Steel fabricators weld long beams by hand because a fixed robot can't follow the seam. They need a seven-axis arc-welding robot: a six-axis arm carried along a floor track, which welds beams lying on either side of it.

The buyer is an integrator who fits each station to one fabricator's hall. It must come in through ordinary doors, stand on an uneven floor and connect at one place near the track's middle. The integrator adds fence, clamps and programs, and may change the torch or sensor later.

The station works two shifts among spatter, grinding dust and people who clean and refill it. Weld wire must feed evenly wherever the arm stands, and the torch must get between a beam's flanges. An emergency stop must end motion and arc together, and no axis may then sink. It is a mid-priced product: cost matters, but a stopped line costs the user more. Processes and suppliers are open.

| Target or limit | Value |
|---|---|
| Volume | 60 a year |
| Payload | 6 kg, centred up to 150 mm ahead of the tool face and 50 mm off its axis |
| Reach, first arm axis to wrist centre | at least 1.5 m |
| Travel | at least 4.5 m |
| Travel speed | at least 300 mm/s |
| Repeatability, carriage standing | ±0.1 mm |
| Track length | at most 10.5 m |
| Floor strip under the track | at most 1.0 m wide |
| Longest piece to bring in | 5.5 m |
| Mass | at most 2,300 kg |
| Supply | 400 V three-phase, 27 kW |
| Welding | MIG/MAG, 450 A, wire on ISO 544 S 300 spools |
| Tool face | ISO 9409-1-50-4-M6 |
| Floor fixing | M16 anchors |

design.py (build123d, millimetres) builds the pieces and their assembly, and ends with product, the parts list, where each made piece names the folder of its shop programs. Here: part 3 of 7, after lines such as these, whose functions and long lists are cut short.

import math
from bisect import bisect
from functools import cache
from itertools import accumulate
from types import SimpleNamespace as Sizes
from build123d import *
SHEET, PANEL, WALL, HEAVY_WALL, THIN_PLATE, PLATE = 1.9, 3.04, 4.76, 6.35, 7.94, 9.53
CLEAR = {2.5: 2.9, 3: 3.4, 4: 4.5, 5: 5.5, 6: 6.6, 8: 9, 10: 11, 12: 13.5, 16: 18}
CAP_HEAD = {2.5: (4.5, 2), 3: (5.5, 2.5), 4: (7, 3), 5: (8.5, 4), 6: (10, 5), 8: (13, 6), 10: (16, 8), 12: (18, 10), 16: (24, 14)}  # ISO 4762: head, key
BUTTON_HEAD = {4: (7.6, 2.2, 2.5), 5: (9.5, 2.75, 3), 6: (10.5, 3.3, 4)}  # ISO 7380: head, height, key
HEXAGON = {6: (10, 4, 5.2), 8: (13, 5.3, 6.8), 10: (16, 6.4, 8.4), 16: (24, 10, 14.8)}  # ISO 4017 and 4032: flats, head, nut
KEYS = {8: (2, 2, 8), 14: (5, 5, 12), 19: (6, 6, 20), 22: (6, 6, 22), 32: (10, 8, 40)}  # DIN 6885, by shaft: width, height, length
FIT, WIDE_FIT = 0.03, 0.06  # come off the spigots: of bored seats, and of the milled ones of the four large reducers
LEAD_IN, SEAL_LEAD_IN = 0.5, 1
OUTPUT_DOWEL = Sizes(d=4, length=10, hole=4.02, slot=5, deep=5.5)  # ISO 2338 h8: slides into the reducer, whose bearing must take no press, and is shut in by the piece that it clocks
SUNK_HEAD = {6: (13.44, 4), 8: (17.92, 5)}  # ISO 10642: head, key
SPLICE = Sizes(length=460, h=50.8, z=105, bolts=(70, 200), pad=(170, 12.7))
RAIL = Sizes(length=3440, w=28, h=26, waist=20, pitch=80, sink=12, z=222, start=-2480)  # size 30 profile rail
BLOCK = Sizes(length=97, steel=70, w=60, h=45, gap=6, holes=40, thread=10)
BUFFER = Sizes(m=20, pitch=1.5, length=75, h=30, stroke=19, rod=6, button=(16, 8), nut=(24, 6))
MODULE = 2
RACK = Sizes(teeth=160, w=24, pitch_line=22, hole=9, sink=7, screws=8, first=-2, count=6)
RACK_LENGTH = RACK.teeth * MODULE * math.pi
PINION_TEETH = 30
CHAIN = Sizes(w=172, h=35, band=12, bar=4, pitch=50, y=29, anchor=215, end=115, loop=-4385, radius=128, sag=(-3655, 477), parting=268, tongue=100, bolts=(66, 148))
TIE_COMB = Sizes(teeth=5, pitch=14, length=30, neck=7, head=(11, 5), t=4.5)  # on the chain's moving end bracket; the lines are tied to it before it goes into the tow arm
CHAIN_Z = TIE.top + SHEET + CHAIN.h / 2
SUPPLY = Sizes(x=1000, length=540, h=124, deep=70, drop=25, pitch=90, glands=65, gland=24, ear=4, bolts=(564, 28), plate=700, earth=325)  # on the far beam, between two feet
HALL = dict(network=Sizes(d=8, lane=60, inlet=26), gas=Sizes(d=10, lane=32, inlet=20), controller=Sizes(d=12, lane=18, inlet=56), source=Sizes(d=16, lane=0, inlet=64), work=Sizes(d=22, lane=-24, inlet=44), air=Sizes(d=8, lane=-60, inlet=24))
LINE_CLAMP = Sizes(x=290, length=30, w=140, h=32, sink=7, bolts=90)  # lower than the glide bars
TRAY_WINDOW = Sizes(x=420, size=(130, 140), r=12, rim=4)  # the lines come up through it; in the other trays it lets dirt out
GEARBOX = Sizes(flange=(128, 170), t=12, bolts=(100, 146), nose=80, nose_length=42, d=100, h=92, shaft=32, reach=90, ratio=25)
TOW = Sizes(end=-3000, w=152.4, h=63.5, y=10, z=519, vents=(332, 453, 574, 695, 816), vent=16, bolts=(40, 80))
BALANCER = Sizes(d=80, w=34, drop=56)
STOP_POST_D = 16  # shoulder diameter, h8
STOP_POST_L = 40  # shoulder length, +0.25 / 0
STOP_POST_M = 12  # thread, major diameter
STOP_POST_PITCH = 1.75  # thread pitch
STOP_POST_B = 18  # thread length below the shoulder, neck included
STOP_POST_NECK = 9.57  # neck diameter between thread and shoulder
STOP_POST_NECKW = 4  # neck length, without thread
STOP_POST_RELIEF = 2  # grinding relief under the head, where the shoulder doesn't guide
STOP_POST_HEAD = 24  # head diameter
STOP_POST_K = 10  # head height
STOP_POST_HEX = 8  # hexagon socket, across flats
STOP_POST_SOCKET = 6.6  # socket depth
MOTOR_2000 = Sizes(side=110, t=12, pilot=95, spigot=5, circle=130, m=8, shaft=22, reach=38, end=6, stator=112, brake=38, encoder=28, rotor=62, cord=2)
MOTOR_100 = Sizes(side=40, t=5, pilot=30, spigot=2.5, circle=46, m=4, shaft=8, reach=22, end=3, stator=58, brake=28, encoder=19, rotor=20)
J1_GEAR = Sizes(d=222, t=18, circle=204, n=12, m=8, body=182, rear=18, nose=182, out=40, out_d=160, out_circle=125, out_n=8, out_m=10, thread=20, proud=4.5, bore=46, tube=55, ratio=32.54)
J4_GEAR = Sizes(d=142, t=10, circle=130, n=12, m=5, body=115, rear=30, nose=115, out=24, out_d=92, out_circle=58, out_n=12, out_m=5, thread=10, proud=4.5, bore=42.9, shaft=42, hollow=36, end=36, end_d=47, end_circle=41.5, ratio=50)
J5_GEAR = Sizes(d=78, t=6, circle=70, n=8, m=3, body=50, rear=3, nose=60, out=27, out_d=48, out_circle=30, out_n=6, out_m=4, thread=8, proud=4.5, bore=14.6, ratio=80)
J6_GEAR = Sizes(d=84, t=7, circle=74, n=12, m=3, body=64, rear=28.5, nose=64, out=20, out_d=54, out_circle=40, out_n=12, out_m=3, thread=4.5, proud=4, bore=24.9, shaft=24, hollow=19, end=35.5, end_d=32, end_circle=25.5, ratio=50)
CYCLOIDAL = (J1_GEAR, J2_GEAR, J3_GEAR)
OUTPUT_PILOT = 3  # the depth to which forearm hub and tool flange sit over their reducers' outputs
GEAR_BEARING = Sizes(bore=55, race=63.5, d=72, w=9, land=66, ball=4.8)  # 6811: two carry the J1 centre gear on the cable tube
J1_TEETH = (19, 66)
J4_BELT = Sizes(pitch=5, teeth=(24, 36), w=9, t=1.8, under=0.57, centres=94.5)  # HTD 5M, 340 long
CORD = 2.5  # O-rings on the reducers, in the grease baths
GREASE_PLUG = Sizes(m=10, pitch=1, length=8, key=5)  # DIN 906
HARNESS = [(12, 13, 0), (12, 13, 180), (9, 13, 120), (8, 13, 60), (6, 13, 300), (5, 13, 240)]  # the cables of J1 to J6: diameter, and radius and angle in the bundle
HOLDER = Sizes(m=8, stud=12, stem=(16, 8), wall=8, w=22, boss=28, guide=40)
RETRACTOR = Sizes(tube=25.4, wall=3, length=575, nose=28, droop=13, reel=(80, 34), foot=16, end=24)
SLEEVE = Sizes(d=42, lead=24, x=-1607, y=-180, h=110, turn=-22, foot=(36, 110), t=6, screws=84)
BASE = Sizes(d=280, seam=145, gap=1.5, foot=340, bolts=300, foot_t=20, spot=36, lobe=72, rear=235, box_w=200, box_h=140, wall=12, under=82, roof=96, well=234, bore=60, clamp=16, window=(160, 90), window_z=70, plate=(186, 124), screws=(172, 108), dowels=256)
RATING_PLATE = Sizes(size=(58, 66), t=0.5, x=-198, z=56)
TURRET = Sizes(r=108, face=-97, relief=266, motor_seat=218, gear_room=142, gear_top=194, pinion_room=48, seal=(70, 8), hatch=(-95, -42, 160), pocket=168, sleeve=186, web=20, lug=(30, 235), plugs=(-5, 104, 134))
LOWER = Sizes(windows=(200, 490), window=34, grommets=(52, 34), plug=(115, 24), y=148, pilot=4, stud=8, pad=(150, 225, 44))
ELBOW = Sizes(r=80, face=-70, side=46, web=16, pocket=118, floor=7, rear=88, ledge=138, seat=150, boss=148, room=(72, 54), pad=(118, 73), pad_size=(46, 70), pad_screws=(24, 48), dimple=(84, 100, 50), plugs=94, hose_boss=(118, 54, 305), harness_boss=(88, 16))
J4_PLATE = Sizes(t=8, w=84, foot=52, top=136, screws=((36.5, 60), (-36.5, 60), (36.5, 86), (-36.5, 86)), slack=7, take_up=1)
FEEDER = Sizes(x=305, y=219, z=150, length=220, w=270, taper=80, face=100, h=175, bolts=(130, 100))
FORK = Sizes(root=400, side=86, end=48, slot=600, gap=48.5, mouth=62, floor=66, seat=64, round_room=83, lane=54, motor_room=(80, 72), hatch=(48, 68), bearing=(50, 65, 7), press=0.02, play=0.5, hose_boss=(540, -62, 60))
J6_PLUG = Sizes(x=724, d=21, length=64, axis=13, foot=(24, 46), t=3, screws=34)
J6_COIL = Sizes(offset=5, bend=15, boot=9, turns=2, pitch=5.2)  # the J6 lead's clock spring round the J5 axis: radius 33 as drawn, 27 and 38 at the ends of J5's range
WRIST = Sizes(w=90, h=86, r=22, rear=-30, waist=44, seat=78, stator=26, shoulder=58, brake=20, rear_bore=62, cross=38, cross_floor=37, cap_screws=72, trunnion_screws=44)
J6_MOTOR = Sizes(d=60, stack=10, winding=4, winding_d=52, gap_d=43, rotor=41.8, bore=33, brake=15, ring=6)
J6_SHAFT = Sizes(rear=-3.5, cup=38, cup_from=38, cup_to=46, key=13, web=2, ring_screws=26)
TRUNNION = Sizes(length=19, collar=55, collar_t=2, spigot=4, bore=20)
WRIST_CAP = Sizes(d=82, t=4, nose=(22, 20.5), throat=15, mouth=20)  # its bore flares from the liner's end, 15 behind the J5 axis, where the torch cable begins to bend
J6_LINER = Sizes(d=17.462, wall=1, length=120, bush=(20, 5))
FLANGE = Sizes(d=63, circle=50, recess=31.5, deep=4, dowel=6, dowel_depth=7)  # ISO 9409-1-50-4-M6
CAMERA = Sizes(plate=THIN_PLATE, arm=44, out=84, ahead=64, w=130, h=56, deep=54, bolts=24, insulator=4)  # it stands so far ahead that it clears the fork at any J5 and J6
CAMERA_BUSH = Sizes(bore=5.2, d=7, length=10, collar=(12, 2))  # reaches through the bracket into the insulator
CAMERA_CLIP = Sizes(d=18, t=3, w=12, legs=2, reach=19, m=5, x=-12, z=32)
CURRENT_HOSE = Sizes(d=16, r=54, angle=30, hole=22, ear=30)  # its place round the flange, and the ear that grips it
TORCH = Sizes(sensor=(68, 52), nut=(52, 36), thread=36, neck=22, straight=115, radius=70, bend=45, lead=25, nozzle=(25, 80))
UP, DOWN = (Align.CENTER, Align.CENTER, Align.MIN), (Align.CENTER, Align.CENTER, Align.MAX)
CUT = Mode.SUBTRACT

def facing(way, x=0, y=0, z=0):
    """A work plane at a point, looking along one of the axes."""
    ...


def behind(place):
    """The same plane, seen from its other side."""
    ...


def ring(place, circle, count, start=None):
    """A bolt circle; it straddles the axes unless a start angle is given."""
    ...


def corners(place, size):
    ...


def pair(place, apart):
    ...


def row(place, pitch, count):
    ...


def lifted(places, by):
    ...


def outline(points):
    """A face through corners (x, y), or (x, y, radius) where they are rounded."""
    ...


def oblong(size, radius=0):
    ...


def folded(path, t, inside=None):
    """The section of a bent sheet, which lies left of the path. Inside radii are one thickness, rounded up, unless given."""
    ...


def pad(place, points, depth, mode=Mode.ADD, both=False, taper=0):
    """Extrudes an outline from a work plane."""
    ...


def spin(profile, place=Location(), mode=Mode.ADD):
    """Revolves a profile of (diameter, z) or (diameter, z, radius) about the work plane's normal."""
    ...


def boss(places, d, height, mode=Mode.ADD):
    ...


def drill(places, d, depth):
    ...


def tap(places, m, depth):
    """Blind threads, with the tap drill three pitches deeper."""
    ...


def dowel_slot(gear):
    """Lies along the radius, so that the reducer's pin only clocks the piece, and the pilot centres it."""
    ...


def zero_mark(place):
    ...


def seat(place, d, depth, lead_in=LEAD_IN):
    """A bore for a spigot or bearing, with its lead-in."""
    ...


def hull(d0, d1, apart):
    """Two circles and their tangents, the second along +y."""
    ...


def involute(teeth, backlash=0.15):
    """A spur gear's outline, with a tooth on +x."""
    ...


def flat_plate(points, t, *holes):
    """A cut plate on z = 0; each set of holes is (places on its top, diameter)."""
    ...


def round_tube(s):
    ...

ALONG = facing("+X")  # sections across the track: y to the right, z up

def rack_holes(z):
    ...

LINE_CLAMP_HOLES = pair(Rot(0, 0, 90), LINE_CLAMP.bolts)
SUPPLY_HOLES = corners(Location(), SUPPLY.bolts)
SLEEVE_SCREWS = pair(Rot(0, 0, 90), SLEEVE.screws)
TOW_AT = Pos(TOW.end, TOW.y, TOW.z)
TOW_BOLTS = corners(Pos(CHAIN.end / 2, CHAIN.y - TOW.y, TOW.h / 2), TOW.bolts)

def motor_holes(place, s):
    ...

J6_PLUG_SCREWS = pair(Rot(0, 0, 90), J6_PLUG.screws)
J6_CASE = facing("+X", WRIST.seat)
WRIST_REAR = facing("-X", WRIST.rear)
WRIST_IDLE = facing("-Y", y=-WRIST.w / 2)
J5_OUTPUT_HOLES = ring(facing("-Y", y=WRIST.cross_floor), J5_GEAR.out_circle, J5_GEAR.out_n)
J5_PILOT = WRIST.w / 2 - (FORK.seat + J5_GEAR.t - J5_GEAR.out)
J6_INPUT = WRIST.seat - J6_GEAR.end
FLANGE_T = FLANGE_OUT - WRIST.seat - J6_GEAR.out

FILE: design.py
SHAFT_PROFILE = [(J6_GEAR.hollow, J6_SHAFT.rear), (J6_MOTOR.bore - FIT - 2 * LEAD_IN, J6_SHAFT.rear), (J6_MOTOR.bore - FIT, J6_SHAFT.rear + LEAD_IN), (J6_MOTOR.bore - FIT, J6_SHAFT.cup_from), (J6_SHAFT.cup, J6_SHAFT.cup_from),
                 (J6_SHAFT.cup, J6_SHAFT.cup_to), (J6_GEAR.end_d + 2 * LEAD_IN, J6_SHAFT.cup_to), (J6_GEAR.end_d, J6_SHAFT.cup_to - LEAD_IN), (J6_GEAR.end_d, J6_INPUT), (J6_GEAR.hollow, J6_INPUT)]
SHAFT_HOLES = ring(facing("-Z", z=J6_SHAFT.rear), J6_GEAR.end_circle, 6)
RING_SCREWS = ring(facing("-Z", z=J6_SHAFT.rear), J6_SHAFT.ring_screws, 3, 0)
J6_KEY = facing("+X", J6_MOTOR.bore / 2 - 0.6 * KEYS[8][1], 0, J6_SHAFT.key)
BRAKE_SCREW = facing("-Z", WRIST.brake - J6_MOTOR.brake / 2, 0, -WRIST.h / 2)
TRUNNION_PROFILE = [(TRUNNION.bore, -TRUNNION.spigot), (WRIST.cross - FIT - 2 * LEAD_IN, -TRUNNION.spigot), (WRIST.cross - FIT, LEAD_IN - TRUNNION.spigot), (WRIST.cross - FIT, 0), (FORK.bearing[0] - 0.4, 0),
                    (FORK.bearing[0] - 0.4, TRUNNION.length - FORK.bearing[2] - 1), (FORK.bearing[0] + FORK.press, TRUNNION.length - FORK.bearing[2]), (FORK.bearing[0] + FORK.press, TRUNNION.length),
                    (TRUNNION.collar, TRUNNION.length), (TRUNNION.collar, TRUNNION.length + TRUNNION.collar_t), (TRUNNION.bore, TRUNNION.length + TRUNNION.collar_t)]
TRUNNION_HOLES = ring(Pos(0, 0, TRUNNION.length + TRUNNION.collar_t), WRIST.trunnion_screws, 4)
WRIST_EARTH = facing("-Z", 0, (TRUNNION.bore + WRIST.cross) / 4, -TRUNNION.spigot)
CAP_THROAT = WRIST.rear + WRIST_CAP.throat
CAP_PROFILE = [(J6_LINER.d + 0.1, -WRIST_CAP.nose[1]), (WRIST_CAP.nose[0], -WRIST_CAP.nose[1]), (WRIST_CAP.nose[0] + 4, -3), (WRIST.rear_bore - 0.1 - 2 * LEAD_IN, -3), (WRIST.rear_bore - 0.1, LEAD_IN - 3), (WRIST.rear_bore - 0.1, 0),
               (WRIST_CAP.d, 0), (WRIST_CAP.d, WRIST_CAP.t - 1), (WRIST_CAP.d - 2, WRIST_CAP.t), (WRIST_CAP.mouth, WRIST_CAP.t),
               (J6_LINER.d - 2 * J6_LINER.wall, CAP_THROAT + 1), (J6_LINER.d - 2 * J6_LINER.wall, CAP_THROAT), (J6_LINER.d + 0.1, CAP_THROAT)]
FLANGE_PROFILE = [(J6_GEAR.bore + 1, 0), (J6_GEAR.out_d, 0), (J6_GEAR.out_d, LEAD_IN - OUTPUT_PILOT), (J6_GEAR.out_d + 2 * LEAD_IN, -OUTPUT_PILOT), (FLANGE.d - 2 * LEAD_IN, -OUTPUT_PILOT), (FLANGE.d, LEAD_IN - OUTPUT_PILOT),
                  (FLANGE.d, FLANGE_T - LEAD_IN), (FLANGE.d - 2 * LEAD_IN, FLANGE_T), (FLANGE.recess + 2 * LEAD_IN, FLANGE_T), (FLANGE.recess, FLANGE_T - LEAD_IN), (FLANGE.recess, FLANGE_T - FLANGE.deep),
                  (J6_LINER.bush[0] + 2 * LEAD_IN, FLANGE_T - FLANGE.deep), (J6_LINER.bush[0], FLANGE_T - FLANGE.deep - LEAD_IN), (J6_LINER.bush[0], 2), (J6_GEAR.bore + 1, 2)]
FLANGE_SINK = 4
FLANGE_HOLES = [p for k, p in enumerate(ring(Pos(0, 0, FLANGE_T), J6_GEAR.out_circle, J6_GEAR.out_n)) if k % 3 != 1]  # the four behind the tool's threads stay unused
DOWEL_AT = Pos(0, FLANGE.circle / 2)


def make_wrist_body():
    with BuildPart() as body:
        pad(facing("+X", WRIST.rear), oblong((WRIST.w, WRIST.h), WRIST.r), WRIST.waist - WRIST.rear)
        boss([facing("+X", WRIST.waist)], WRIST.h - 1, WRIST.seat - WRIST.waist)
        seat(J6_CASE, J6_GEAR.body, J6_GEAR.rear + 1.5)
        drill([J6_CASE], J6_MOTOR.d, WRIST.seat - WRIST.stator)
        drill([J6_CASE], WRIST.shoulder, WRIST.seat - WRIST.brake)
        tap(ring(J6_CASE, J6_GEAR.circle, J6_GEAR.n), J6_GEAR.m, 7)
        seat(WRIST_REAR, WRIST.rear_bore, WRIST.brake - WRIST.rear)
        tap(ring(WRIST_REAR, WRIST.cap_screws, 4), 3, 8)
        seat(facing("+Y", y=WRIST.w / 2), J5_GEAR.out_d, J5_PILOT)
        seat(WRIST_IDLE, WRIST.cross, WRIST.w / 2 + WRIST.cross_floor)
        drill(J5_OUTPUT_HOLES, CLEAR[J5_GEAR.out_m], WRIST.w / 2 - WRIST.cross_floor)
        tap(ring(WRIST_IDLE, WRIST.trunnion_screws, 4), 3, 11)
        drill([BRAKE_SCREW], 4, WRIST.h / 2 - WRIST.shoulder / 2)
        zero_mark(Pos(0, WRIST.w / 2 - WRIST.r - 3, WRIST.h / 2))
        zero_mark(Pos(WRIST.seat - 4, 0, (WRIST.h - 1) / 2))
    return body.part


def make_trunnion():
    """Carries the wrist in the idle prong and leads the J6 cable in, whose earth core is screwed to its inner face."""
    with BuildPart() as trunnion:
        spin(TRUNNION_PROFILE)
        drill(TRUNNION_HOLES, CLEAR[3], TRUNNION.length + TRUNNION.collar_t)
        tap([WRIST_EARTH], 3, 8)
    return trunnion.part


def make_rotor_shaft():
    with BuildPart() as shaft:
        spin(SHAFT_PROFILE)
        drill(SHAFT_HOLES, CLEAR[3], J6_INPUT - J6_SHAFT.rear)
        tap(RING_SCREWS, 2.5, 7)
        key_solid(8, J6_KEY, CUT)
    return shaft.part


def make_wrist_cap():
    with BuildPart() as cap:
        spin(CAP_PROFILE)
        drill(ring(Pos(0, 0, WRIST_CAP.t), WRIST.cap_screws, 4), CLEAR[3], WRIST_CAP.t)
    return cap.part


def make_j6_liner():
    return round_tube(J6_LINER)


def make_tool_flange():
    """Piloted and dowelled on the reducer's output; a bush in its bore carries the liner's far end."""
    face, slot = Pos(0, 0, FLANGE_T), dowel_slot(J6_GEAR)
    with BuildPart() as flange:
        spin(FLANGE_PROFILE)
        drill(FLANGE_HOLES, CLEAR[3], FLANGE_T)
        drill(FLANGE_HOLES, 6, FLANGE_SINK)
        drill(ring(face, FLANGE.circle, 4), 6, FLANGE_T + OUTPUT_PILOT)
        drill([face * DOWEL_AT], FLANGE.dowel, FLANGE.dowel_depth)
        drill([face * DOWEL_AT], FLANGE.dowel - 0.2, FLANGE.dowel_depth + 1)
        extrude(slot, amount=OUTPUT_DOWEL.deep, mode=CUT)
        zero_mark(facing("+Y", 0, FLANGE.d / 2, 1))
    return flange.part


CAMERA_UNDER = 4 - CAMERA.h / 2
CAMERA_PAD = facing("+Y", 0, CAMERA.out + CAMERA_UNDER - CAMERA.insulator, CAMERA.ahead + CAMERA.deep / 2)
CAMERA_CLIP_SEAT = facing("+Y", CAMERA_CLIP.x, CAMERA_PAD.position.Y, CAMERA_CLIP.z)
CURRENT_EAR = Rot(0, 0, CURRENT_HOSE.angle) * Pos(CURRENT_HOSE.r, 0, CAMERA.plate)


def make_camera_bracket():
    """Clamped between the tool flange and the shock sensor; its arm reaches forward under the camera, and its ear takes the pull of the current hose."""
    top, (_, out, ahead) = Pos(0, 0, CAMERA.plate), CAMERA_PAD.position
    with BuildPart() as bracket:
        pad(ALONG, folded([(0, 0), (out, 0), (out, ahead + 18)], CAMERA.plate, 11), CAMERA.arm / 2, both=True)
        boss([Location()], TORCH.sensor[0], CAMERA.plate)
        extrude(Rot(0, 0, CURRENT_HOSE.angle - 90) * hull(CURRENT_HOSE.ear, CURRENT_HOSE.ear, CURRENT_HOSE.r), amount=CAMERA.plate, dir=(0, 0, 1))
        drill([CURRENT_EAR], CURRENT_HOSE.hole, CAMERA.plate)
        drill([top], FLANGE.recess + 0.3, CAMERA.plate)
        drill(ring(top, FLANGE.circle, 4), CLEAR[6], CAMERA.plate)
        drill([top * DOWEL_AT], FLANGE.dowel + 0.2, CAMERA.plate)
        drill(pair(CAMERA_PAD, CAMERA.bolts), CAMERA_BUSH.d + 0.2, CAMERA.plate)
        drill([CAMERA_CLIP_SEAT * Pos(CAMERA_CLIP.reach, 0)], CAMERA_CLIP.m, CAMERA.plate)
    return bracket.part


def make_camera_insulator():
    return flat_plate(oblong((CAMERA.arm, 36), 4), CAMERA.insulator, (pair(Pos(0, 0, CAMERA.insulator), CAMERA.bolts), CAMERA_BUSH.d + 0.4))


# ---------------------------------------------------------------- Bought: fasteners and seals
SQUEEZE, CAST_SQUEEZE = 0.6, 1.6  # rubber plugs and bushes are this much larger than their drilled and their cored holes
LUG_T, LUG_REACH, TOOTHED_T = 1.5, 24, 0.7
REEL_MOUTH = facing("+X", 6, 0, RETRACTOR.foot + RETRACTOR.reel[0] - 8)


def hex_socket(z, key, depth):
    with BuildSketch(Plane.XY.offset(z)) as socket:
        RegularPolygon(key / 2, 6, major_radius=False)
    extrude(socket.sketch, amount=-depth, mode=CUT)


def hexagon(flats, height, place=Location()):
    with BuildSketch(place) as flat:
        RegularPolygon(flats / 2, 6, major_radius=False)
    extrude(flat.sketch, amount=height)


@cache
def cap_screw(m, length):
    head, key = CAP_HEAD[m]
    with BuildPart() as screw:
        spin([(0, -length), (m, -length), (m, 0), (head, 0), (head, m), (0, m)])
        hex_socket(m, key, m / 2)
    return screw.part


@cache
def button_screw(m, length):
    head, high, key = BUTTON_HEAD[m]
    with BuildPart() as screw:
        spin([(0, -length), (m, -length), (m, 0), (head, 0), (head, high / 5), (head * 0.58, high), (0, high)])
        hex_socket(high, key, high * 0.6)
    return screw.part


@cache
def hex_bolt(m, length):
    with BuildPart() as bolt:
        hexagon(*HEXAGON[m][:2])
        Cylinder(m / 2, length, align=DOWN)
    return bolt.part


@cache
def sunk_screw(m, length):
    head, key = SUNK_HEAD[m]
    with BuildPart() as screw:
        spin([(0, -length), (m, -length), (m, (m - head) / 2), (head, 0), (0, 0)])
        hex_socket(0, key, m / 3)
    return screw.part


def set_screw(m, length):
    with BuildPart() as screw:
        Cylinder(m / 2, length, align=DOWN)
        hex_socket(0, m / 2, m / 2)
    return screw.part


def make_stop_post_screw():
    down = (Align.CENTER, Align.CENTER, Align.MAX)
    with BuildPart() as screw:
        with Locations((0, 0, STOP_POST_L + STOP_POST_K)):
            Cylinder(STOP_POST_HEAD / 2, STOP_POST_K, align=down)
        chamfer(screw.edges().group_by(Axis.Z)[-1], 0.04 * STOP_POST_HEAD)
        with BuildSketch(Plane.XY.offset(STOP_POST_L + STOP_POST_K)):
            RegularPolygon(STOP_POST_HEX / 2, 6, major_radius=False)
        extrude(amount=-STOP_POST_SOCKET, mode=Mode.SUBTRACT)
        with Locations((0, 0, STOP_POST_L)):
            Cylinder(0.47 * STOP_POST_D, STOP_POST_RELIEF, align=down)
        with Locations((0, 0, STOP_POST_L - STOP_POST_RELIEF)):
            Cylinder(STOP_POST_D / 2, STOP_POST_L - STOP_POST_RELIEF, align=down)  # the ground shoulder
        chamfer(screw.edges().group_by(Axis.Z)[0], 0.03 * STOP_POST_D)
        Cylinder(STOP_POST_NECK / 2, STOP_POST_NECKW, align=down)
        with Locations((0, 0, -STOP_POST_NECKW)):
            Cylinder(STOP_POST_M / 2, STOP_POST_B - STOP_POST_NECKW, align=down)  # the thread, at its major diameter
        chamfer(screw.edges().group_by(Axis.Z)[0], 0.6 * STOP_POST_PITCH)
    return screw.part


@cache
def nut(m):
    with BuildPart() as part:
        hexagon(HEXAGON[m][0], HEXAGON[m][2])
        boss([Location()], m, HEXAGON[m][2], CUT)
    return part.part


@cache
def special_nut(m, flats, height):
    with BuildPart() as part:
        hexagon(flats, height)
        boss([Location()], m, height, CUT)
    return part.part


def make_grease_plug():
    with BuildPart() as plug:
        Cylinder(GREASE_PLUG.m / 2, GREASE_PLUG.length, align=DOWN)
        hex_socket(0, GREASE_PLUG.key, GREASE_PLUG.length / 2)
    return plug.part


def cable_lug(m, reach):
    with BuildPart() as lug:
        extrude(hull(2 * m, 4 * m / 3, 2 * m), amount=LUG_T)
        boss([facing("+Y", 0, 5 * m / 3, 2 * m / 3)], 4 * m / 3, reach - 5 * m / 3)
        drill([Pos(0, 0, LUG_T)], m + 0.4, LUG_T)
    return lug.part


@cache
def standoff(m, flats, length, stud):
    """Hexagon spacer, with a stud below and a thread above."""
    with BuildPart() as part:
        hexagon(flats, length)
        Cylinder(m / 2, stud, align=DOWN)
        drill([Pos(0, 0, length)], m, min(2 * m, length - 2))
    return part.part


@cache
def pin(d, length):
    with BuildPart() as part:
        Cylinder(d / 2, length, align=UP)
    return part.part

@cache
def annulus(bore, d, width):
    with BuildPart() as part:
        spin([(bore, 0), (d, 0), (d, width), (bore, width)])
    return part.part


@cache
def o_ring(bore, cord=CORD):
    with BuildPart() as part:
        Torus((bore + cord) / 2, cord / 2)
    return part.part


def make_shaft_seal():
    """Its back lies on z = 0; cup and lip look toward the grease."""
    d, w = TURRET.seal
    with BuildPart() as seal:
        spin([(J1_GEAR.tube + 3, 0), (d + SQUEEZE / 2, 0), (d + SQUEEZE / 2, w), (d - 4, w), (d - 4, 2), (J1_GEAR.tube + 5, 2), (J1_GEAR.tube + 5, 6), (J1_GEAR.tube, 6), (J1_GEAR.tube, 4)])
    return seal.part


def make_balancer():
    """Pays out up to 1.6 m of cord when the arm pulls on the wire conduit."""
    s = BALANCER
    with BuildPart() as balancer:
        spin([(0, -s.w / 2), (s.d, -s.w / 2, 8), (s.d, s.w / 2, 8), (0, s.w / 2)], facing("+X", z=s.drop))
        spin([(0, -13), (8, -13), (8, 0), (20, 0), (16, s.drop - s.d / 2 + 4), (0, s.drop - s.d / 2 + 4)])
    return balancer.part


def make_hose_retractor():
    """Its cord leaves the rim at the top, toward +x."""
    (d, w), foot = RETRACTOR.reel, RETRACTOR.foot
    with BuildPart() as reel:
        spin([(0, -w / 2), (d, -w / 2, 8), (d, w / 2, 8), (0, w / 2)], facing("+Y", z=foot + d / 2))
        boss([Location()], 16, foot + 6)
        boss([REEL_MOUTH], 10, 24)
        drill([facing("-Z")], 8, 17)
    return reel.part


def holder_eye(bore):
    return facing("+Y", z=HOLDER.stem[1] + HOLDER.wall + bore / 2)


def eye(place, bore):
    """A ring with rounded mouths, in which a hose lies."""
    d, half = bore + 2 * HOLDER.wall, HOLDER.w / 2
    spin([(bore, -half, 4), (d, -half, 2), (d, half, 2), (bore, half, 4)], place)


def line_holder(bore):
    with BuildPart() as holder:
        eye(holder_eye(bore), bore)
        hexagon(HOLDER.stem[0], HOLDER.stem[1] + HOLDER.wall / 2)
        Cylinder(HOLDER.m / 2, HOLDER.stud, align=DOWN)
    return holder.part


def make_sleeve_holder():
    """Clamps the welding sleeve before the source's socket."""
    s = SLEEVE
    with BuildPart() as holder:
        pad(Location(), oblong(s.foot, 6), s.t)
        pad(facing("+X", -8), [(-30, s.t), (30, s.t), (10, s.h - s.d / 2 - 2), (-10, s.h - s.d / 2 - 2)], 16)
        eye(facing("+X", z=s.h), s.d)
        drill(lifted(SLEEVE_SCREWS, s.t), CLEAR[6], s.t)
    return holder.part


def p_clip(s):
    """The line runs along y, over the origin."""
    axis = facing("+Y", 0, s.w / 2, s.d / 2 + s.t)
    with BuildPart() as clip:
        boss(lifted([axis], -s.w), s.d + 2 * s.t, s.w)
        pad(Location(), [(0, -s.w / 2), (s.reach + s.w / 2, -s.w / 2, 4), (s.reach + s.w / 2, s.w / 2, 4), (0, s.w / 2)], s.legs)
        drill([axis], s.d, s.w)
        drill([Pos(s.reach, 0, s.legs)], CLEAR[s.m], s.legs)
    return clip.part


def make_hole_plug():
    with BuildPart() as plug:
        d = LOWER.plug[1] + CAST_SQUEEZE
        spin([(0, -7), (d - 3, -7), (d, -4), (d, 3), (d - 4, 5), (0, 5)])
    return plug.part


def grommet(bore, hole, wall):
    with BuildPart() as bush:
        spin([(bore, -wall), (hole + SQUEEZE, -wall), (hole + SQUEEZE, 0), (hole + 6, 0), (hole + 4, 2), (bore, 2)])
    return bush.part


def make_lead_bush():
    """Turns the J6 lead from the J5 axis into the plane of its coil."""
    s, d, hole = J6_COIL, HARNESS[5][0], TRUNNION.bore
    top = Pos(-s.offset, 0, 2)
    with BuildPart() as bush:
        spin([(0, -TRUNNION.length), (hole + SQUEEZE, -TRUNNION.length), (hole + SQUEEZE, 0), (hole + 6, 0), (hole + 4, 2), (0, 2)])
        drill([top], d, TRUNNION.length + 2)
        with BuildSketch(top) as boot:
            Circle(s.boot / 2)
            Circle(d / 2, mode=CUT)
        revolve(boot.sketch, Axis.Y.located(top * Pos(s.bend, 0)), 90)
    return bush.part


def mouth_ring(bore):
    """Stands before a liner's rear edge, where the cables bend."""
    with BuildPart() as part:
        spin([(bore, 0), (bore + 16, 0), (bore + 16, 6, 1), (bore, 6, 5)])
    return part.part


def make_camera_bush():
    """Keeps a camera screw's head and shank off the bracket."""
    s, (collar, t) = CAMERA_BUSH, CAMERA_BUSH.collar
    with BuildPart() as bush:
        spin([(s.bore, -s.length), (s.d, -s.length), (s.d, 0), (collar, 0), (collar, t), (s.bore, t)])
    return bush.part


def liner_bush(liner):
    """Turns with the next link round the liner's far end."""
    return annulus(liner.d + 0.2, liner.bush[0] + 2 * FIT, liner.bush[1])


def make_harness_clamp():
    """Grips each of the arm's cables under the J1 tube."""
    with BuildPart() as clamp:
        boss([Location()], BASE.bore + SQUEEZE, BASE.clamp)
        for d, radius, angle in HARNESS:
            boss([Rot(0, 0, 270 + angle) * Pos(radius, 0)], d - 0.3, BASE.clamp, CUT)
    return clamp.part


def make_rating_plate():
    return flat_plate(oblong(RATING_PLATE.size, 3), RATING_PLATE.t)


def make_buffer():
    """Shock absorber, drawn with its rod out; z = 0 is the stop's face."""
    s, (button, thick) = BUFFER, BUFFER.button
    nose = s.h - thick - s.stroke
    with BuildPart() as buffer:
        spin([(0, nose - s.length), (s.m, nose - s.length), (s.m, nose), (s.rod, nose), (s.rod, s.h - thick), (button, s.h - thick), (button, s.h, 1), (0, s.h)])
    return buffer.part


# ---------------------------------------------------------------- Bought: guides, rack and drag chain
def rail_section(play):
    w, n, h = RAIL.w / 2 + play, RAIL.waist / 2 + play, RAIL.h
    half = [(w, -play), (w, 0.45 * h), (n, 0.58 * h), (n, 0.68 * h), (w, 0.8 * h), (w, h + play)]
    return half + [(-y, z) for y, z in half[::-1]]


RAIL_HOLES = row(Pos(0, 0, RAIL.h - RAIL.sink), RAIL.pitch, RAIL.length // RAIL.pitch)
BLOCK_THREADS = corners(Pos(0, 0, BLOCK.h), (BLOCK.holes,) * 2)


def make_rail():
    with BuildPart() as rail:
        pad(ALONG, rail_section(0), RAIL.length / 2, both=True)
        drill(RAIL_HOLES, CLEAR[8], RAIL.h)
        boss(RAIL_HOLES, 14, RAIL.sink, CUT)
    return rail.part


def make_guide_block():
    with BuildPart() as block:
        with Locations((0, 0, BLOCK.gap)):
            Box(BLOCK.steel, BLOCK.w, BLOCK.h - BLOCK.gap, align=UP)
            Box(BLOCK.length, BLOCK.w - 2, BLOCK.h - BLOCK.gap - 2, align=UP)
        pad(ALONG, rail_section(0.1), BLOCK.length, CUT, both=True)
        drill(BLOCK_THREADS, 8, BLOCK.thread)
    return block.part


def make_rack():
    pitch, flank = MODULE * math.pi, math.tan(math.radians(20))
    tip, root = pitch / 4 + MODULE * flank, pitch / 4 - 1.25 * MODULE * flank
    teeth = [((k + 0.5) * pitch - RACK_LENGTH / 2 + x, y) for k in range(RACK.teeth) for x, y in ((-tip, RACK.w), (-root, RACK.w - 2.25 * MODULE), (root, RACK.w - 2.25 * MODULE), (tip, RACK.w))]
    with BuildPart() as rack:
        pad(Location(), [(-RACK_LENGTH / 2, 0), (-RACK_LENGTH / 2, RACK.w), *teeth, (RACK_LENGTH / 2, RACK.w), (RACK_LENGTH / 2, 0)], RACK.w)
        drill(rack_holes(RACK.w), 7, RACK.w)
        drill(rack_holes(RACK.w), 11, RACK.sink)
    return rack.part


def chain_links():
    """The pins between the links, with x along the track and y up: lower run, loop, sagging upper run."""
    top = CHAIN_Z + 2 * CHAIN.radius
    end_z = TOW.z + TOW.h / 2 - WALL - CHAIN.h / 2
    path = Wire([Edge.make_line((CHAIN.anchor - CHAIN.end, CHAIN_Z), (CHAIN.loop, CHAIN_Z)),
                 Edge.make_three_point_arc((CHAIN.loop, CHAIN_Z), (CHAIN.loop - CHAIN.radius, CHAIN_Z + CHAIN.radius), (CHAIN.loop, top)),
                 Edge.make_spline([(CHAIN.loop, top), CHAIN.sag, (TOW.end - 20, end_z)], tangents=[(1, 0), (1, 0)])])
    count = round(path.length / CHAIN.pitch)
    return [path.position_at(k / count) for k in range(count + 1)], end_z


@cache
def drag_chain():
    """In the track's frame, as it lies."""
    pins, end_z = chain_links()
    ways = [(b - a).normalized() for a, b in zip(pins, pins[1:])]
    across = lambda way, by: Vector(way.Y, -way.X) * by
    mitres = [(a + b).normalized() for a, b in zip([ways[0], *ways], [*ways, ways[-1]])]
    edge = lambda by: [tuple(p + across(m, by))[:2] for p, m in zip(pins, mitres) if p.X < CHAIN.loop + CHAIN.pitch or p.Y > CHAIN_Z + 1 or p is pins[0]]
    side = facing("-Y", y=CHAIN.y + CHAIN.w / 2)
    bars = [Pos((a + b) / 2 + across(way, sign * (CHAIN.h - CHAIN.bar - 1) / 2)) * Rot(0, 0, math.degrees(math.atan2(way.Y, way.X))) * outline(oblong((wide, CHAIN.bar)))
            for a, b, way in zip(pins, pins[1:], ways) for sign, wide in ((-1, CHAIN.pitch - 5), (1, CHAIN.pitch - 18))]
    fixed = Pos(CHAIN.anchor - CHAIN.end / 2, CHAIN.y, CHAIN_Z + CHAIN.h / 2)
    comb = Pos(TOW.end + CHAIN.end - 10, CHAIN.y, end_z - CHAIN.h / 2) * Rot(0, 0, -90)
    with BuildPart() as chain:
        for y in (0, CHAIN.w - CHAIN.band):
            pad(side * Pos(0, 0, y), edge(CHAIN.h / 2) + edge(-CHAIN.h / 2)[::-1], CHAIN.band)
        add([Solid.extrude(side * Pos(0, 0, CHAIN.band) * bar, (0, 2 * CHAIN.band - CHAIN.w, 0)) for bar in bars])
        pad(fixed * Pos(-1, 0, -WALL), oblong((CHAIN.end + 2, CHAIN.w)), WALL - CHAIN.h)
        pad(Pos(TOW.end - 13, CHAIN.y, end_z), oblong((22, CHAIN.w)), CHAIN.h / 2, both=True)
        pad(Pos(TOW.end + CHAIN.end / 2 - 10, CHAIN.y, end_z), oblong((CHAIN.end, CHAIN.tongue)), CHAIN.h / 2, both=True)
        pad(facing("+X", CHAIN.anchor + 5, CHAIN.y, CHAIN_Z), oblong((CHAIN.w - 40, CHAIN.h - 9)), -CHAIN.end - 10, CUT)
        pad(facing("+X", TOW.end - 26, CHAIN.y, end_z), oblong((CHAIN.tongue - 34, CHAIN.h - 9)), CHAIN.end + 30, CUT)
        for tooth in row(comb, TIE_COMB.pitch, TIE_COMB.teeth):
            pad(tooth * Pos(0, TIE_COMB.length / 2), oblong((TIE_COMB.neck, TIE_COMB.length)), TIE_COMB.t)
            pad(tooth * Pos(0, TIE_COMB.length), oblong(TIE_COMB.head), TIE_COMB.t)
        drill(corners(fixed, CHAIN.bolts), CLEAR[6], CHAIN.h)
        drill([TOW_AT * p * Pos(0, 0, -WALL) for p in TOW_BOLTS], 6, 17)
    return chain.part


SUPPLY_INLETS = row(Pos(0, SUPPLY.drop, SUPPLY.deep), SUPPLY.pitch, len(HALL))
SUPPLY_GLANDS = dict(zip(HALL, row(facing("-Z", 0, SUPPLY.glands), SUPPLY.pitch, len(HALL))))


def make_supply_block():
    """The hall's two mains, work lead, gas, air and network plug in at its front; the chain's lines leave by glands under the beam; y is down."""
    s = SUPPLY
    with BuildPart() as block:
        pad(Location(), oblong((s.bolts[0] + 20, SPLICE.h), 6), s.ear)
        pad(Pos(0, s.drop), oblong((s.length, s.h), 8), s.deep)
        for line, inlet, gland_at in zip(HALL.values(), SUPPLY_INLETS, SUPPLY_GLANDS.values()):
            spin([(line.inlet - 6, 0), (line.inlet + 14, 0), (line.inlet + 14, 4), (line.inlet, 4), (line.inlet, 30), (line.inlet - 6, 30)], inlet)
            boss([gland_at], line.d + 16, s.gland)
        drill(lifted(SUPPLY_HOLES, s.ear), CLEAR[6], s.ear)
    return block.part


def make_line_clamp():
    """Grips each line behind the chain's fixed end."""
    s = LINE_CLAMP
    with BuildPart() as clamp:
        pad(Location(), oblong((s.length, s.w), 3), s.h)
        for line in HALL.values():
            drill([facing("+X", s.length / 2, line.lane, CHAIN.h / 2)], line.d - 0.3, s.length)
        drill(lifted(LINE_CLAMP_HOLES, s.h), CLEAR[6], s.h)
        drill(lifted(LINE_CLAMP_HOLES, s.h), 11, s.sink)
    return clamp.part


def make_tray_grommet():
    s = TRAY_WINDOW
    grown = lambda by: oblong([v + 2 * by for v in s.size], s.r + by)
    with BuildPart() as edge:
        pad(Location(), grown(SQUEEZE / 2), -SHEET)
        pad(Location(), grown(3), 2)
        pad(Location(), grown(-s.rim), 2, CUT, both=True)
    return edge.part


def make_chain_run(keep):
    return split(drag_chain(), Plane.XY.offset(CHAIN.parting + (0.1 if keep == Keep.TOP else 0)), keep)


# ---------------------------------------------------------------- Bought: servo motors, gears and belts
def key_place(d, tip):
    """The key lies on +x, just behind the shaft's end."""
    return facing("+X", d / 2 - 0.6 * KEYS[d][1], 0, tip - 2 - KEYS[d][2] / 2)


def key_solid(d, place, mode=Mode.ADD):
    with BuildSketch(place) as slot:
        SlotOverall(KEYS[d][2], KEYS[d][0], rotation=90)
    extrude(slot.sketch, amount=KEYS[d][1], mode=mode)


def keyed_end(d, tip, m):
    """A shaft's keyway, and the thread for the screw that draws the hub on."""
    key_solid(d, key_place(d, tip), CUT)
    drill([Pos(0, 0, tip)], m, 2 * m + 1)


def keyed_bore(d, tip, m, wall):
    """A hub's blind bore with its keyway; the end wall lies on the shaft's end."""
    drill([Pos(0, 0, tip)], d + 0.02, 100)
    pad(Pos(d / 4 + 0.2 * KEYS[d][1] + 0.1, 0, tip), oblong((d / 2 + 0.4 * KEYS[d][1] + 0.2, KEYS[d][0])), -100, CUT)
    boss([Pos(0, 0, tip)], CLEAR[m], wall, CUT)


@cache
def key(d):
    with BuildPart() as part:
        key_solid(d, Location())
    return part.part


def motor_outline(s):
    """The case's square, hollowed at the corners for the screws."""
    half, notch = s.side / 2, s.circle / 8**0.5 - CAP_HEAD[s.m][0] / 2 - 1
    quarter = [(half, -notch), (half, notch), (notch, notch, CAP_HEAD[s.m][0] / 2), (notch, half)]
    return [(*tuple(Vector(*p[:2]).rotate(Axis.Z, 90 * k))[:2], *p[2:]) for k in range(4) for p in quarter[1:]]


def make_motor_stator(s):
    """Case, end shields, bearings and wound stack; z = 0 is the flange's face."""
    with BuildPart() as stator:
        pad(Location(), oblong((s.side,) * 2, s.side / 12), -s.t)
        pad(Location(), motor_outline(s), -s.stator)
        spin([(0, 0), (s.pilot - FIT, 0), (s.pilot - FIT, s.spigot - LEAD_IN), (s.pilot - FIT - 2 * LEAD_IN, s.spigot), (0, s.spigot)])
        drill([Pos(0, 0, -s.t - 4)], s.rotor + 1, s.stator - s.t - 10)
        drill([Pos(0, 0, s.spigot)], s.shaft + 0.1, s.stator + s.spigot)
        drill(ring(Location(), s.circle, 4), CLEAR[s.m], s.t)
    return stator.part


def make_motor_rotor(s):
    tail = -s.stator - s.brake - s.encoder / 2
    with BuildPart() as rotor:
        spin([(0, tail), (s.shaft / 2, tail), (s.shaft / 2, -s.stator), (s.shaft, -s.stator), (s.shaft, 7 - s.stator), (s.rotor, 7 - s.stator), (s.rotor, -s.t - 5), (s.shaft, -s.t - 5),
              (s.shaft, s.reach - LEAD_IN), (s.shaft - 2 * LEAD_IN, s.reach), (0, s.reach)])
        boss([Pos(0, 0, -s.stator - s.brake / 3)], 0.6 * s.side, s.brake / 8)  # brake disc
        boss([Pos(0, 0, tail)], 0.4 * s.side, 1.5)  # code disc
        keyed_end(s.shaft, s.reach, s.end)
    return rotor.part


def make_motor_brake(s):
    with BuildPart() as brake:
        pad(Pos(0, 0, -s.stator), motor_outline(s), -s.brake)
        drill([Pos(0, 0, -s.stator)], s.shaft + 1, s.brake)
        boss([Pos(0, 0, -s.stator - s.brake / 3 - 0.3)], 0.6 * s.side + 2, s.brake / 8 + 0.6, CUT)
    return brake.part


def motor_plug(s):
    """Where the motor's one cable, with power, brake and encoder leads, plugs in: beside the encoder's cap."""
    return facing("-X", -0.34 * s.side, 0, -s.stator - s.brake - s.encoder / 2)


def make_motor_encoder(s):
    top = -s.stator - s.brake
    with BuildPart() as encoder:
        spin([(0, top), (0.8 * s.side, top), (0.76 * s.side, top - s.encoder, s.side / 16), (0, top - s.encoder)])
        drill([Pos(0, 0, top)], 0.5 * s.side, 0.7 * s.encoder)
        boss([motor_plug(s)], 0.7 * s.encoder, 0.16 * s.side)
    return encoder.part


def make_reducer_case(s):
    """With the pin ring or circular spline and the outer races of the main bearing."""
    fit = WIDE_FIT if s.body > 100 else FIT
    groove = [(s.body - fit, -8), (s.body - 4, -8), (s.body - 4, -11.4), (s.body - fit, -11.4)] if s in CYCLOIDAL else []
    top = s.out - s.proud
    inner = [(s.out_d + 0.4, top), (s.out_d + 0.4, -s.rear)] if s in CYCLOIDAL else [(s.out_d + 0.4, top), (s.out_d + 0.4, 2), (s.bore, 2), (s.bore, -s.rear)]
    with BuildPart() as case:
        spin([(s.body - fit - 2 * LEAD_IN, -s.rear), (s.body - fit, LEAD_IN - s.rear), *groove[::-1], (s.body - fit, 0), (s.d, 0), (s.d, s.t), (s.nose - fit, s.t), (s.nose - fit, top - LEAD_IN), (s.nose - 1, top), *inner])
        boss(ring(Location(), s.circle, s.n), CLEAR[s.m], s.t, CUT)
    return case.part


def output_threads(s):
    return ring(Pos(0, 0, s.out), s.out_circle, s.out_n)


def cable_tube(s):
    """The J1 output's tube: a shoulder and a collar for the centre gear's bearings, and a lead-in for the seal's lip."""
    rear, collar, end = 1 - s.rear, CENTRE_GEAR_Z - CENTRE_GEAR_W, BASE.seam - TURRET.motor_seat + 4
    return [(s.tube + 5, rear), (s.tube + 5, rear - 0.5), (s.tube, rear - 0.5), (s.tube, collar), (s.tube + 5, collar), (s.tube + 5, collar - 1.5), (s.tube, collar - 1.5), (s.tube, end + 4), (s.tube - 3, end), (s.bore, end)]


def make_reducer_output(s):
    rear, fit = (1 - s.rear, WIDE_FIT) if s in CYCLOIDAL else (2.3, FIT)
    with BuildPart() as output:
        spin([(s.out_d - fit, rear), *(cable_tube(s) if s is J1_GEAR else [(s.bore, rear)]), (s.bore, s.out), (s.out_d - fit - 2 * LEAD_IN, s.out), (s.out_d - fit, s.out - LEAD_IN)])
        drill(output_threads(s), s.out_m, s.thread)
        if s in (J4_GEAR, J6_GEAR):
            drill([Pos(s.out_circle / 2, 0, s.out)], OUTPUT_DOWEL.hole, OUTPUT_DOWEL.length / 2)
    return output.part


def input_threads(s):
    return ring(facing("-Z", z=-s.end), s.end_circle, 6)


def make_wave_generator(s):
    """The hollow input shaft of a strain wave reducer."""
    with BuildPart() as shaft:
        spin([(s.hollow, -s.end), (s.end_d - FIT, -s.end), (s.end_d - FIT, -s.rear - 0.4), (s.shaft, -s.rear - 0.4), (s.shaft, s.out + 1), (s.hollow, s.out + 1)])
        drill(input_threads(s), 3, 4.5)
    return shaft.part


def make_j5_input():
    """Its end is that of the J5 motor's shaft; it stands in a frame like that motor's, but on the J5 axis."""
    s = MOTOR_100
    with BuildPart() as shaft:
        spin([(0, -16), (J5_GEAR.bore - 0.2, -16), (J5_GEAR.bore - 0.2, J5_GEAR.t + J5_GEAR.rear), (s.shaft, J5_GEAR.t + J5_GEAR.rear), (s.shaft, s.reach), (0, s.reach)])
        keyed_end(s.shaft, s.reach, s.end)
    return shaft.part


HUB_WALL = 6
CENTRE_GEAR_Z = BASE.seam - TURRET.motor_seat + MOTOR_2000.reach + HUB_WALL
CENTRE_GEAR_W = 16
GEAR_BEARINGS = [Pos(0, 0, z) for z in (CENTRE_GEAR_Z - CENTRE_GEAR_W, 0.5 - J1_GEAR.rear - GEAR_BEARING.w)]


def make_input_gear(motor, gear):
    """The sun pinion of a cycloidal reducer, in its motor's frame."""
    with BuildPart() as pinion:
        boss([Pos(0, 0, motor.spigot + 5)], gear.bore - 1, motor.reach + HUB_WALL - motor.spigot - 5)
        extrude(Pos(0, 0, motor.reach + HUB_WALL) * involute(round(gear.bore / MODULE) - 3), amount=14)
        boss([Pos(0, 0, motor.reach + HUB_WALL)], CAP_HEAD[motor.end][0] + 1, 14, CUT)
        keyed_bore(motor.shaft, motor.reach, motor.end, HUB_WALL)
    return pinion.part


def make_j1_pinion():
    s = MOTOR_2000
    with BuildPart() as pinion:
        boss([Pos(0, 0, 12)], 33, s.reach - 22)
        extrude(Pos(0, 0, s.reach - 10) * involute(J1_TEETH[0]), amount=10 + HUB_WALL)
        keyed_bore(s.shaft, s.reach, s.end, HUB_WALL)
    return pinion.part


def gear_bearing_ring(inner):
    s = GEAR_BEARING
    with BuildPart() as half:
        add(annulus(s.bore, s.race - 0.1, s.w) if inner else annulus(s.race, s.d, s.w))
        with Locations((0, 0, s.w / 2)):
            Torus(s.race / 2, s.ball / 2 + (0 if inner else 0.05), mode=Mode.ADD if inner else CUT)
    return half.part


def make_centre_gear():
    """In the J1 reducer's frame; it runs on two ball bearings on the cable tube."""
    s = GEAR_BEARING
    with BuildPart() as gear:
        extrude(Pos(0, 0, CENTRE_GEAR_Z) * Rot(0, 0, 180 / J1_TEETH[1]) * involute(J1_TEETH[1]), amount=-CENTRE_GEAR_W)
        boss([Pos(0, 0, CENTRE_GEAR_Z)], s.d + 12, 0.5 - CENTRE_GEAR_Z - J1_GEAR.rear)
        boss(GEAR_BEARINGS[:1], s.land, 40, CUT)
        boss(GEAR_BEARINGS, s.d, s.w, CUT)
    return gear.part


def pulley_d(belt, k):
    return belt.teeth[k] * belt.pitch / math.pi - 2 * belt.under


def pulley_rim(belt, k, z):
    """Teeth and two flanges round a belt that is centred on z."""
    d, half = pulley_d(belt, k), belt.w / 2 + 0.5
    spin([(0, z - half - 1), (d + 5, z - half - 1), (d + 5, z - half), (d, z - half), (d, z + half), (d + 5, z + half), (d + 5, z + half + 1), (0, z + half + 1)])
    boss(ring(Pos(0, 0, z - half), d - 0.2 * belt.pitch, belt.teeth[k]), 0.6 * belt.pitch, 2 * half, CUT)


J4_BELT_Z, J5_BELT_Z = 26, 17  # the belts' middles, from their motors' flanges
J4_PULLEY_T = 16.5


def make_motor_pulley(motor, belt, z):
    with BuildPart() as pulley:
        pulley_rim(belt, 0, z)
        boss([Pos(0, 0, z - 7)], pulley_d(belt, 0) - 8, motor.reach + motor.end - 1 - z + 7)
        keyed_bore(motor.shaft, motor.reach, motor.end, motor.end)
    return pulley.part


def make_j4_pulley():
    """Bored for the wave generator's end, which lies on z = 0."""
    z = J4_BELT_Z - (ELBOW.seat - J4_GEAR.end - ELBOW.rear + J4_PLATE.t)
    with BuildPart() as pulley:
        pulley_rim(J4_BELT, 1, z)
        boss([Pos(0, 0, -J4_PULLEY_T)], J4_GEAR.end_d + 4, J4_PULLEY_T + 3)
        boss([Location()], J4_GEAR.end_d, 3, CUT)
        drill([Location()], J4_GEAR.hollow, J4_PULLEY_T + 1)
        drill(ring(Location(), J4_GEAR.end_circle, 6), CLEAR[3], J4_PULLEY_T + 1)
    return pulley.part


def make_belt(belt):
    """Round the driven pulley at the origin and the motor's along +y."""
    big, small = pulley_d(belt, 1), pulley_d(belt, 0)
    with BuildPart() as loop:
        extrude(hull(big + 2 * belt.t, small + 2 * belt.t, belt.centres), amount=belt.w / 2, both=True)
        extrude(hull(big, small, belt.centres), amount=belt.w / 2, both=True, mode=CUT)
    return loop.part


# The track's gearbox: z = 0 is its flange's face, and its shaft looks along +z
GEARBOX_INPUT = Pos(0, 0, -GEARBOX.h)


def make_gearbox():
    s = GEARBOX
    with BuildPart() as box:
        pad(Location(), oblong(s.flange, 10), -s.t)
        spin([(0, -s.h), (s.d, -s.h), (s.d, 0), (s.nose - FIT, 0), (s.nose - FIT, s.nose_length - 1), (s.nose - 2, s.nose_length), (0, s.nose_length)])
        pad(GEARBOX_INPUT, oblong((MOTOR_2000.side,) * 2, 9), 22)
        seat(behind(GEARBOX_INPUT), MOTOR_2000.pilot, MOTOR_2000.spigot + 1)
        boss([GEARBOX_INPUT], 40.4, s.h + s.nose_length, CUT)
        boss([GEARBOX_INPUT], 64.4, s.h - 8, CUT)
        drill(corners(Location(), s.bolts), CLEAR[8], s.t)
        drill(motor_holes(GEARBOX_INPUT, MOTOR_2000), MOTOR_2000.m, 18)
    return box.part


def make_gearbox_output():
    s = GEARBOX
    with BuildPart() as shaft:
        spin([(0, 58.5 - s.h), (39, 58.5 - s.h), (39, 44.5 - s.h), (64, 44.5 - s.h), (64, -8.2), (40, -8.2), (40, s.nose_length + 3), (s.shaft, s.nose_length + 3), (s.shaft, s.reach), (0, s.reach)])
        keyed_end(s.shaft, s.reach, 8)
    return shaft.part


def make_gearbox_sun():
    return make_input_gear(MOTOR_2000, Sizes(bore=41))


def make_track_pinion():
    """In the gearbox's frame."""
    s = GEARBOX
    with BuildPart() as pinion:
        extrude(Pos(0, 0, s.reach + 5) * involute(PINION_TEETH), amount=-RACK.w)
        boss([Pos(0, 0, s.nose_length + 4)], 52, s.reach - s.nose_length - RACK.w + 1)
        keyed_bore(s.shaft, s.reach, 8, 5)
    return pinion.part


# ---------------------------------------------------------------- Bought: the J6 drive, along the wrist's axis
def make_j6_stator():
    """Its end windings are potted in epoxy, for reinforced insulation."""
    s, z = J6_MOTOR, WRIST.stator
    with BuildPart() as stator:
        spin([(s.gap_d, z), (s.gap_d + 2, z), (s.gap_d + 2, z - s.winding), (s.winding_d, z - s.winding), (s.winding_d, z), (s.d - 0.05, z), (s.d - 0.05, z + s.stack), (s.winding_d, z + s.stack),
              (s.winding_d, z + s.stack + s.winding), (s.gap_d + 2, z + s.stack + s.winding), (s.gap_d + 2, z + s.stack), (s.gap_d, z + s.stack)])
    return stator.part


BRAKE_BACK = WRIST.brake - J6_MOTOR.brake
LEAD_WAY = 27  # the stator's leads pass the brake at this radius
READER_SCREWS = pair(facing("-Z", z=BRAKE_BACK) * Pos(0, 26.5), 12)


def make_j6_brake():
    z, d = WRIST.brake, WRIST.rear_bore - 0.05
    with BuildPart() as brake:
        spin([(40, BRAKE_BACK), (d, BRAKE_BACK), (d, z), (40, z), (40, z - 1.8), (47, z - 1.8), (47, z - 4.2), (40, z - 4.2)])
        drill(READER_SCREWS, 2.5, 7)
        drill([facing("-Z", -LEAD_WAY, 0, BRAKE_BACK)], 4.5, J6_MOTOR.brake)
    return brake.part


def make_j6_brake_disc():
    z = WRIST.brake
    with BuildPart() as disc:
        spin([(J6_MOTOR.bore, z - 12), (38, z - 12), (38, z - 4), (46, z - 4), (46, z - 2), (J6_MOTOR.bore, z - 2)])
        pad(Pos(J6_MOTOR.bore / 2, 0, z), oblong((KEYS[8][1] - 0.2, KEYS[8][0])), -J6_MOTOR.brake, CUT)
    return disc.part


def make_j6_ring():
    """The code ring; its web is screwed to the rotor shaft's end."""
    s, back = J6_SHAFT, J6_SHAFT.rear - J6_SHAFT.web
    with BuildPart() as code:
        spin([(J6_GEAR.hollow, back), (44, back), (44, s.rear + J6_MOTOR.ring + 1), (J6_MOTOR.bore, s.rear + J6_MOTOR.ring + 1), (J6_MOTOR.bore, s.rear), (J6_GEAR.hollow, s.rear)])
        boss(SHAFT_HOLES, CAP_HEAD[3][0] + 0.4, s.web, CUT)
        boss(RING_SCREWS, CLEAR[2.5], s.web, CUT)
    return code.part


def make_j6_plug():
    """Keyed socket on its foot, with the harness's plug in it; the wrist's lead ends here."""
    s = J6_PLUG
    with BuildPart() as coupling:
        pad(Location(), oblong(s.foot, 4), s.t)
        pad(Location(), oblong((s.foot[0] / 2, s.d)), s.axis)
        spin([(0, -s.length / 2), (s.d - 6, -s.length / 2), (s.d, -s.length / 4), (s.d, s.length / 4), (s.d - 6, s.length / 2), (0, s.length / 2)], facing("+X", z=s.axis))
        drill(lifted(J6_PLUG_SCREWS, s.t), CLEAR[4], s.t)
    return coupling.part


def make_j6_reader():
    with BuildPart() as reader:
        pad(facing("-Z", z=BRAKE_BACK) * Pos(0, 26), oblong((18, 6.4), 2), 7)
        boss(READER_SCREWS, CLEAR[2.5], 7, CUT)
    return reader.part


# ---------------------------------------------------------------- Bought: welding and control equipment
SENSOR_SEAT = 10
NECK_FROM = TORCH.sensor[1] + TORCH.nut[1]
POWER_PORT = Rot(0, 0, CURRENT_HOSE.angle) * facing("-Z", CURRENT_HOSE.r, 0, 28)  # for welding current and water; the mount insulates them from the flange


def make_shock_sensor():
    d, length = TORCH.sensor
    with BuildPart() as sensor:
        spin([(16, -CAMERA.plate - 3), (FLANGE.recess - FIT, -CAMERA.plate - 3), (FLANGE.recess - FIT, 0), (d, 0), (d, 30), (d - 3, 30), (d - 3, 33), (d, 33), (d, length - 6), (d - 8, length),
              (TORCH.thread, length), (TORCH.thread, length + 14), (16, length + 14)])
        drill(ring(Pos(0, 0, SENSOR_SEAT), FLANGE.circle, 4), CLEAR[6], SENSOR_SEAT)
        boss(ring(Pos(0, 0, SENSOR_SEAT), FLANGE.circle, 4), 11, length, CUT)
        boss([DOWEL_AT], FLANGE.dowel + 0.05, 6, CUT)
        pad(POWER_PORT * Pos(-6, 0), oblong((34, 22), 6), 18)
    return sensor.part


def make_torch_nut():
    (d, length), z = TORCH.nut, TORCH.sensor[1]
    with BuildPart() as part:
        spin([(TORCH.thread, z), (d, z), (d, z + length - 10), (d - 12, z + length), (TORCH.neck, z + length), (TORCH.neck, z + 20), (TORCH.thread, z + 20)])
        boss(ring(Pos(0, 0, z + 3), d + 2, 12), 5, length - 15, CUT)
    return part.part


NECK_BEND = Pos(0, -TORCH.radius, NECK_FROM + TORCH.straight)
NECK_END = NECK_BEND * Rot(TORCH.bend, 0, 0) * Pos(0, TORCH.radius, TORCH.lead)


def make_torch_neck():
    z = TORCH.sensor[1] + 14
    with BuildPart() as neck:
        spin([(6, z), (32, z), (32, z + 6), (TORCH.neck, z + 6), (TORCH.neck, NECK_FROM + TORCH.straight), (6, NECK_FROM + TORCH.straight)])
        with BuildSketch(Plane.XY.offset(NECK_FROM + TORCH.straight)):
            Circle(TORCH.neck / 2)
            Circle(3, mode=CUT)
        revolve(axis=Axis.X.located(NECK_BEND), revolution_arc=TORCH.bend)
        spin([(6, -TORCH.lead), (TORCH.neck, -TORCH.lead), (TORCH.neck, 0), (19, 0), (19, 20), (8, 30), (6, TORCH.nozzle[1] - 2), (1.4, TORCH.nozzle[1] - 2), (1.4, 10), (6, 0)], NECK_END)
    return neck.part


def make_gas_nozzle():
    d, length = TORCH.nozzle
    with BuildPart() as nozzle:
        spin([(19, 0), (d, 0), (d, length - 28), (19, length), (16, length), (21, length - 28), (21, 20), (19, 20)])
    return nozzle.part


CAMERA_THREADS = pair(facing("-Y", 0, CAMERA_UNDER, CAMERA.deep / 2), CAMERA.bolts)
CAMERA_PLUG = facing("-Z", CAMERA_CLIP.x, -15)


def make_camera():
    """Laser seam sensor; its back lies on z = 0 and its windows look along the torch."""
    with BuildPart() as camera:
        pad(Pos(0, 4), oblong((CAMERA.w, CAMERA.h), 9), CAMERA.deep)
        chamfer(camera.faces().sort_by(Axis.Z)[-1].edges(), 3)
        drill(pair(Pos(0, 4, CAMERA.deep), CAMERA.w - 50), 26, 3)
        pad(Pos(0, 4, CAMERA.deep), oblong((26, 8), 2), -2, CUT)
        boss([CAMERA_PLUG], 18, 14)
        drill(CAMERA_THREADS, 5, 13)
    return camera.part


FEEDER_THREADS = corners(facing("-Z"), FEEDER.bolts)


FEEDER_WIRE_IN = facing("+Y", 20, FEEDER.w / 2 - FEEDER.taper / 2 - 3, 88) * Rot(-40, 0, 0)
FEEDER_SUPPLY, FEEDER_SIGNALS = facing("-Z", 66, 88), facing("-Z", 24, 82)
FEEDER_GRIP = 64  # its strain relief holds sleeve and lead so far below it
FEEDER_OUTLET = facing("-X", -FEEDER.length / 2, 30, 55)  # far enough out for a loop of radius 125 into the forearm
FEEDER_TAP, FEEDER_POWER = (facing("-X", -FEEDER.length / 2, y, 26) for y in (-10, -42))


def make_feeder():
    """Four-roll wire feeder under a domed hood, with its display toward the front."""
    s, x, y = FEEDER, FEEDER.length / 2, FEEDER.w / 2
    plan = lambda inset, r: outline([(inset / 2 - x, inset - y, r), (x - inset, inset - y, r), (x - inset, y - inset, r), (inset / 2 - x, y - s.taper - inset / 2, r)])
    with BuildPart() as feeder:
        loft([Pos(0, 0, z) * plan(inset, r) for z, inset, r in ((0, 8, 16), (12, 0, 20), (s.face, 0, 20), (s.h - 38, 17, 28), (s.h - 12, 42, 36), (s.h, 72, 36))], ruled=True)
        pad(facing("+X", x, -25, 42), oblong((56, 26), 4), -2, CUT)
        spin([(0, 0), (34, 0), (28, 12), (0, 12)], facing("+X", x, 42 - y, 36))
        pad(facing("+X", x, 75, 48) * Rot(0, 0, -25), oblong((46, 12), 3), 4)
        for place, d, height in ((FEEDER_WIRE_IN, 20, 42), (FEEDER_SUPPLY, 44, 14), (FEEDER_SIGNALS, 28, 14), (FEEDER_OUTLET, 30, 18), (FEEDER_TAP, 24, 16), (FEEDER_POWER, 24, 16)):
            boss([place], d, height)
        for place, d in ((FEEDER_SUPPLY, SLEEVE.d), (FEEDER_SIGNALS, SLEEVE.lead)):
            eye(place * Pos(0, 0, FEEDER_GRIP), d)
        pad(FEEDER_SIGNALS * Pos(-SLEEVE.lead / 2 - 6, 0), oblong((6, 12), 2), FEEDER_GRIP)
        pad(FEEDER_SUPPLY * Pos(SLEEVE.d / 2 + 5, 0), oblong((5, 14), 2), FEEDER_GRIP)
        drill(FEEDER_THREADS, 6, 14)
        with BuildSketch(Plane.XY.offset(s.face - 14)):  # the hood's seam
            add(plan(-2, 22))
            add(plan(2, 18), mode=CUT)
        extrude(amount=2.5, mode=CUT)
        pad(facing("+X", x, 62 - y, s.face + 10), oblong((70, 7), 3), -9, CUT)  # its grip
        pad(facing("+X", x - 24, y - 52, s.face + 22), oblong((16, 44), 5), 22, taper=8)  # and its catch
    return feeder.part
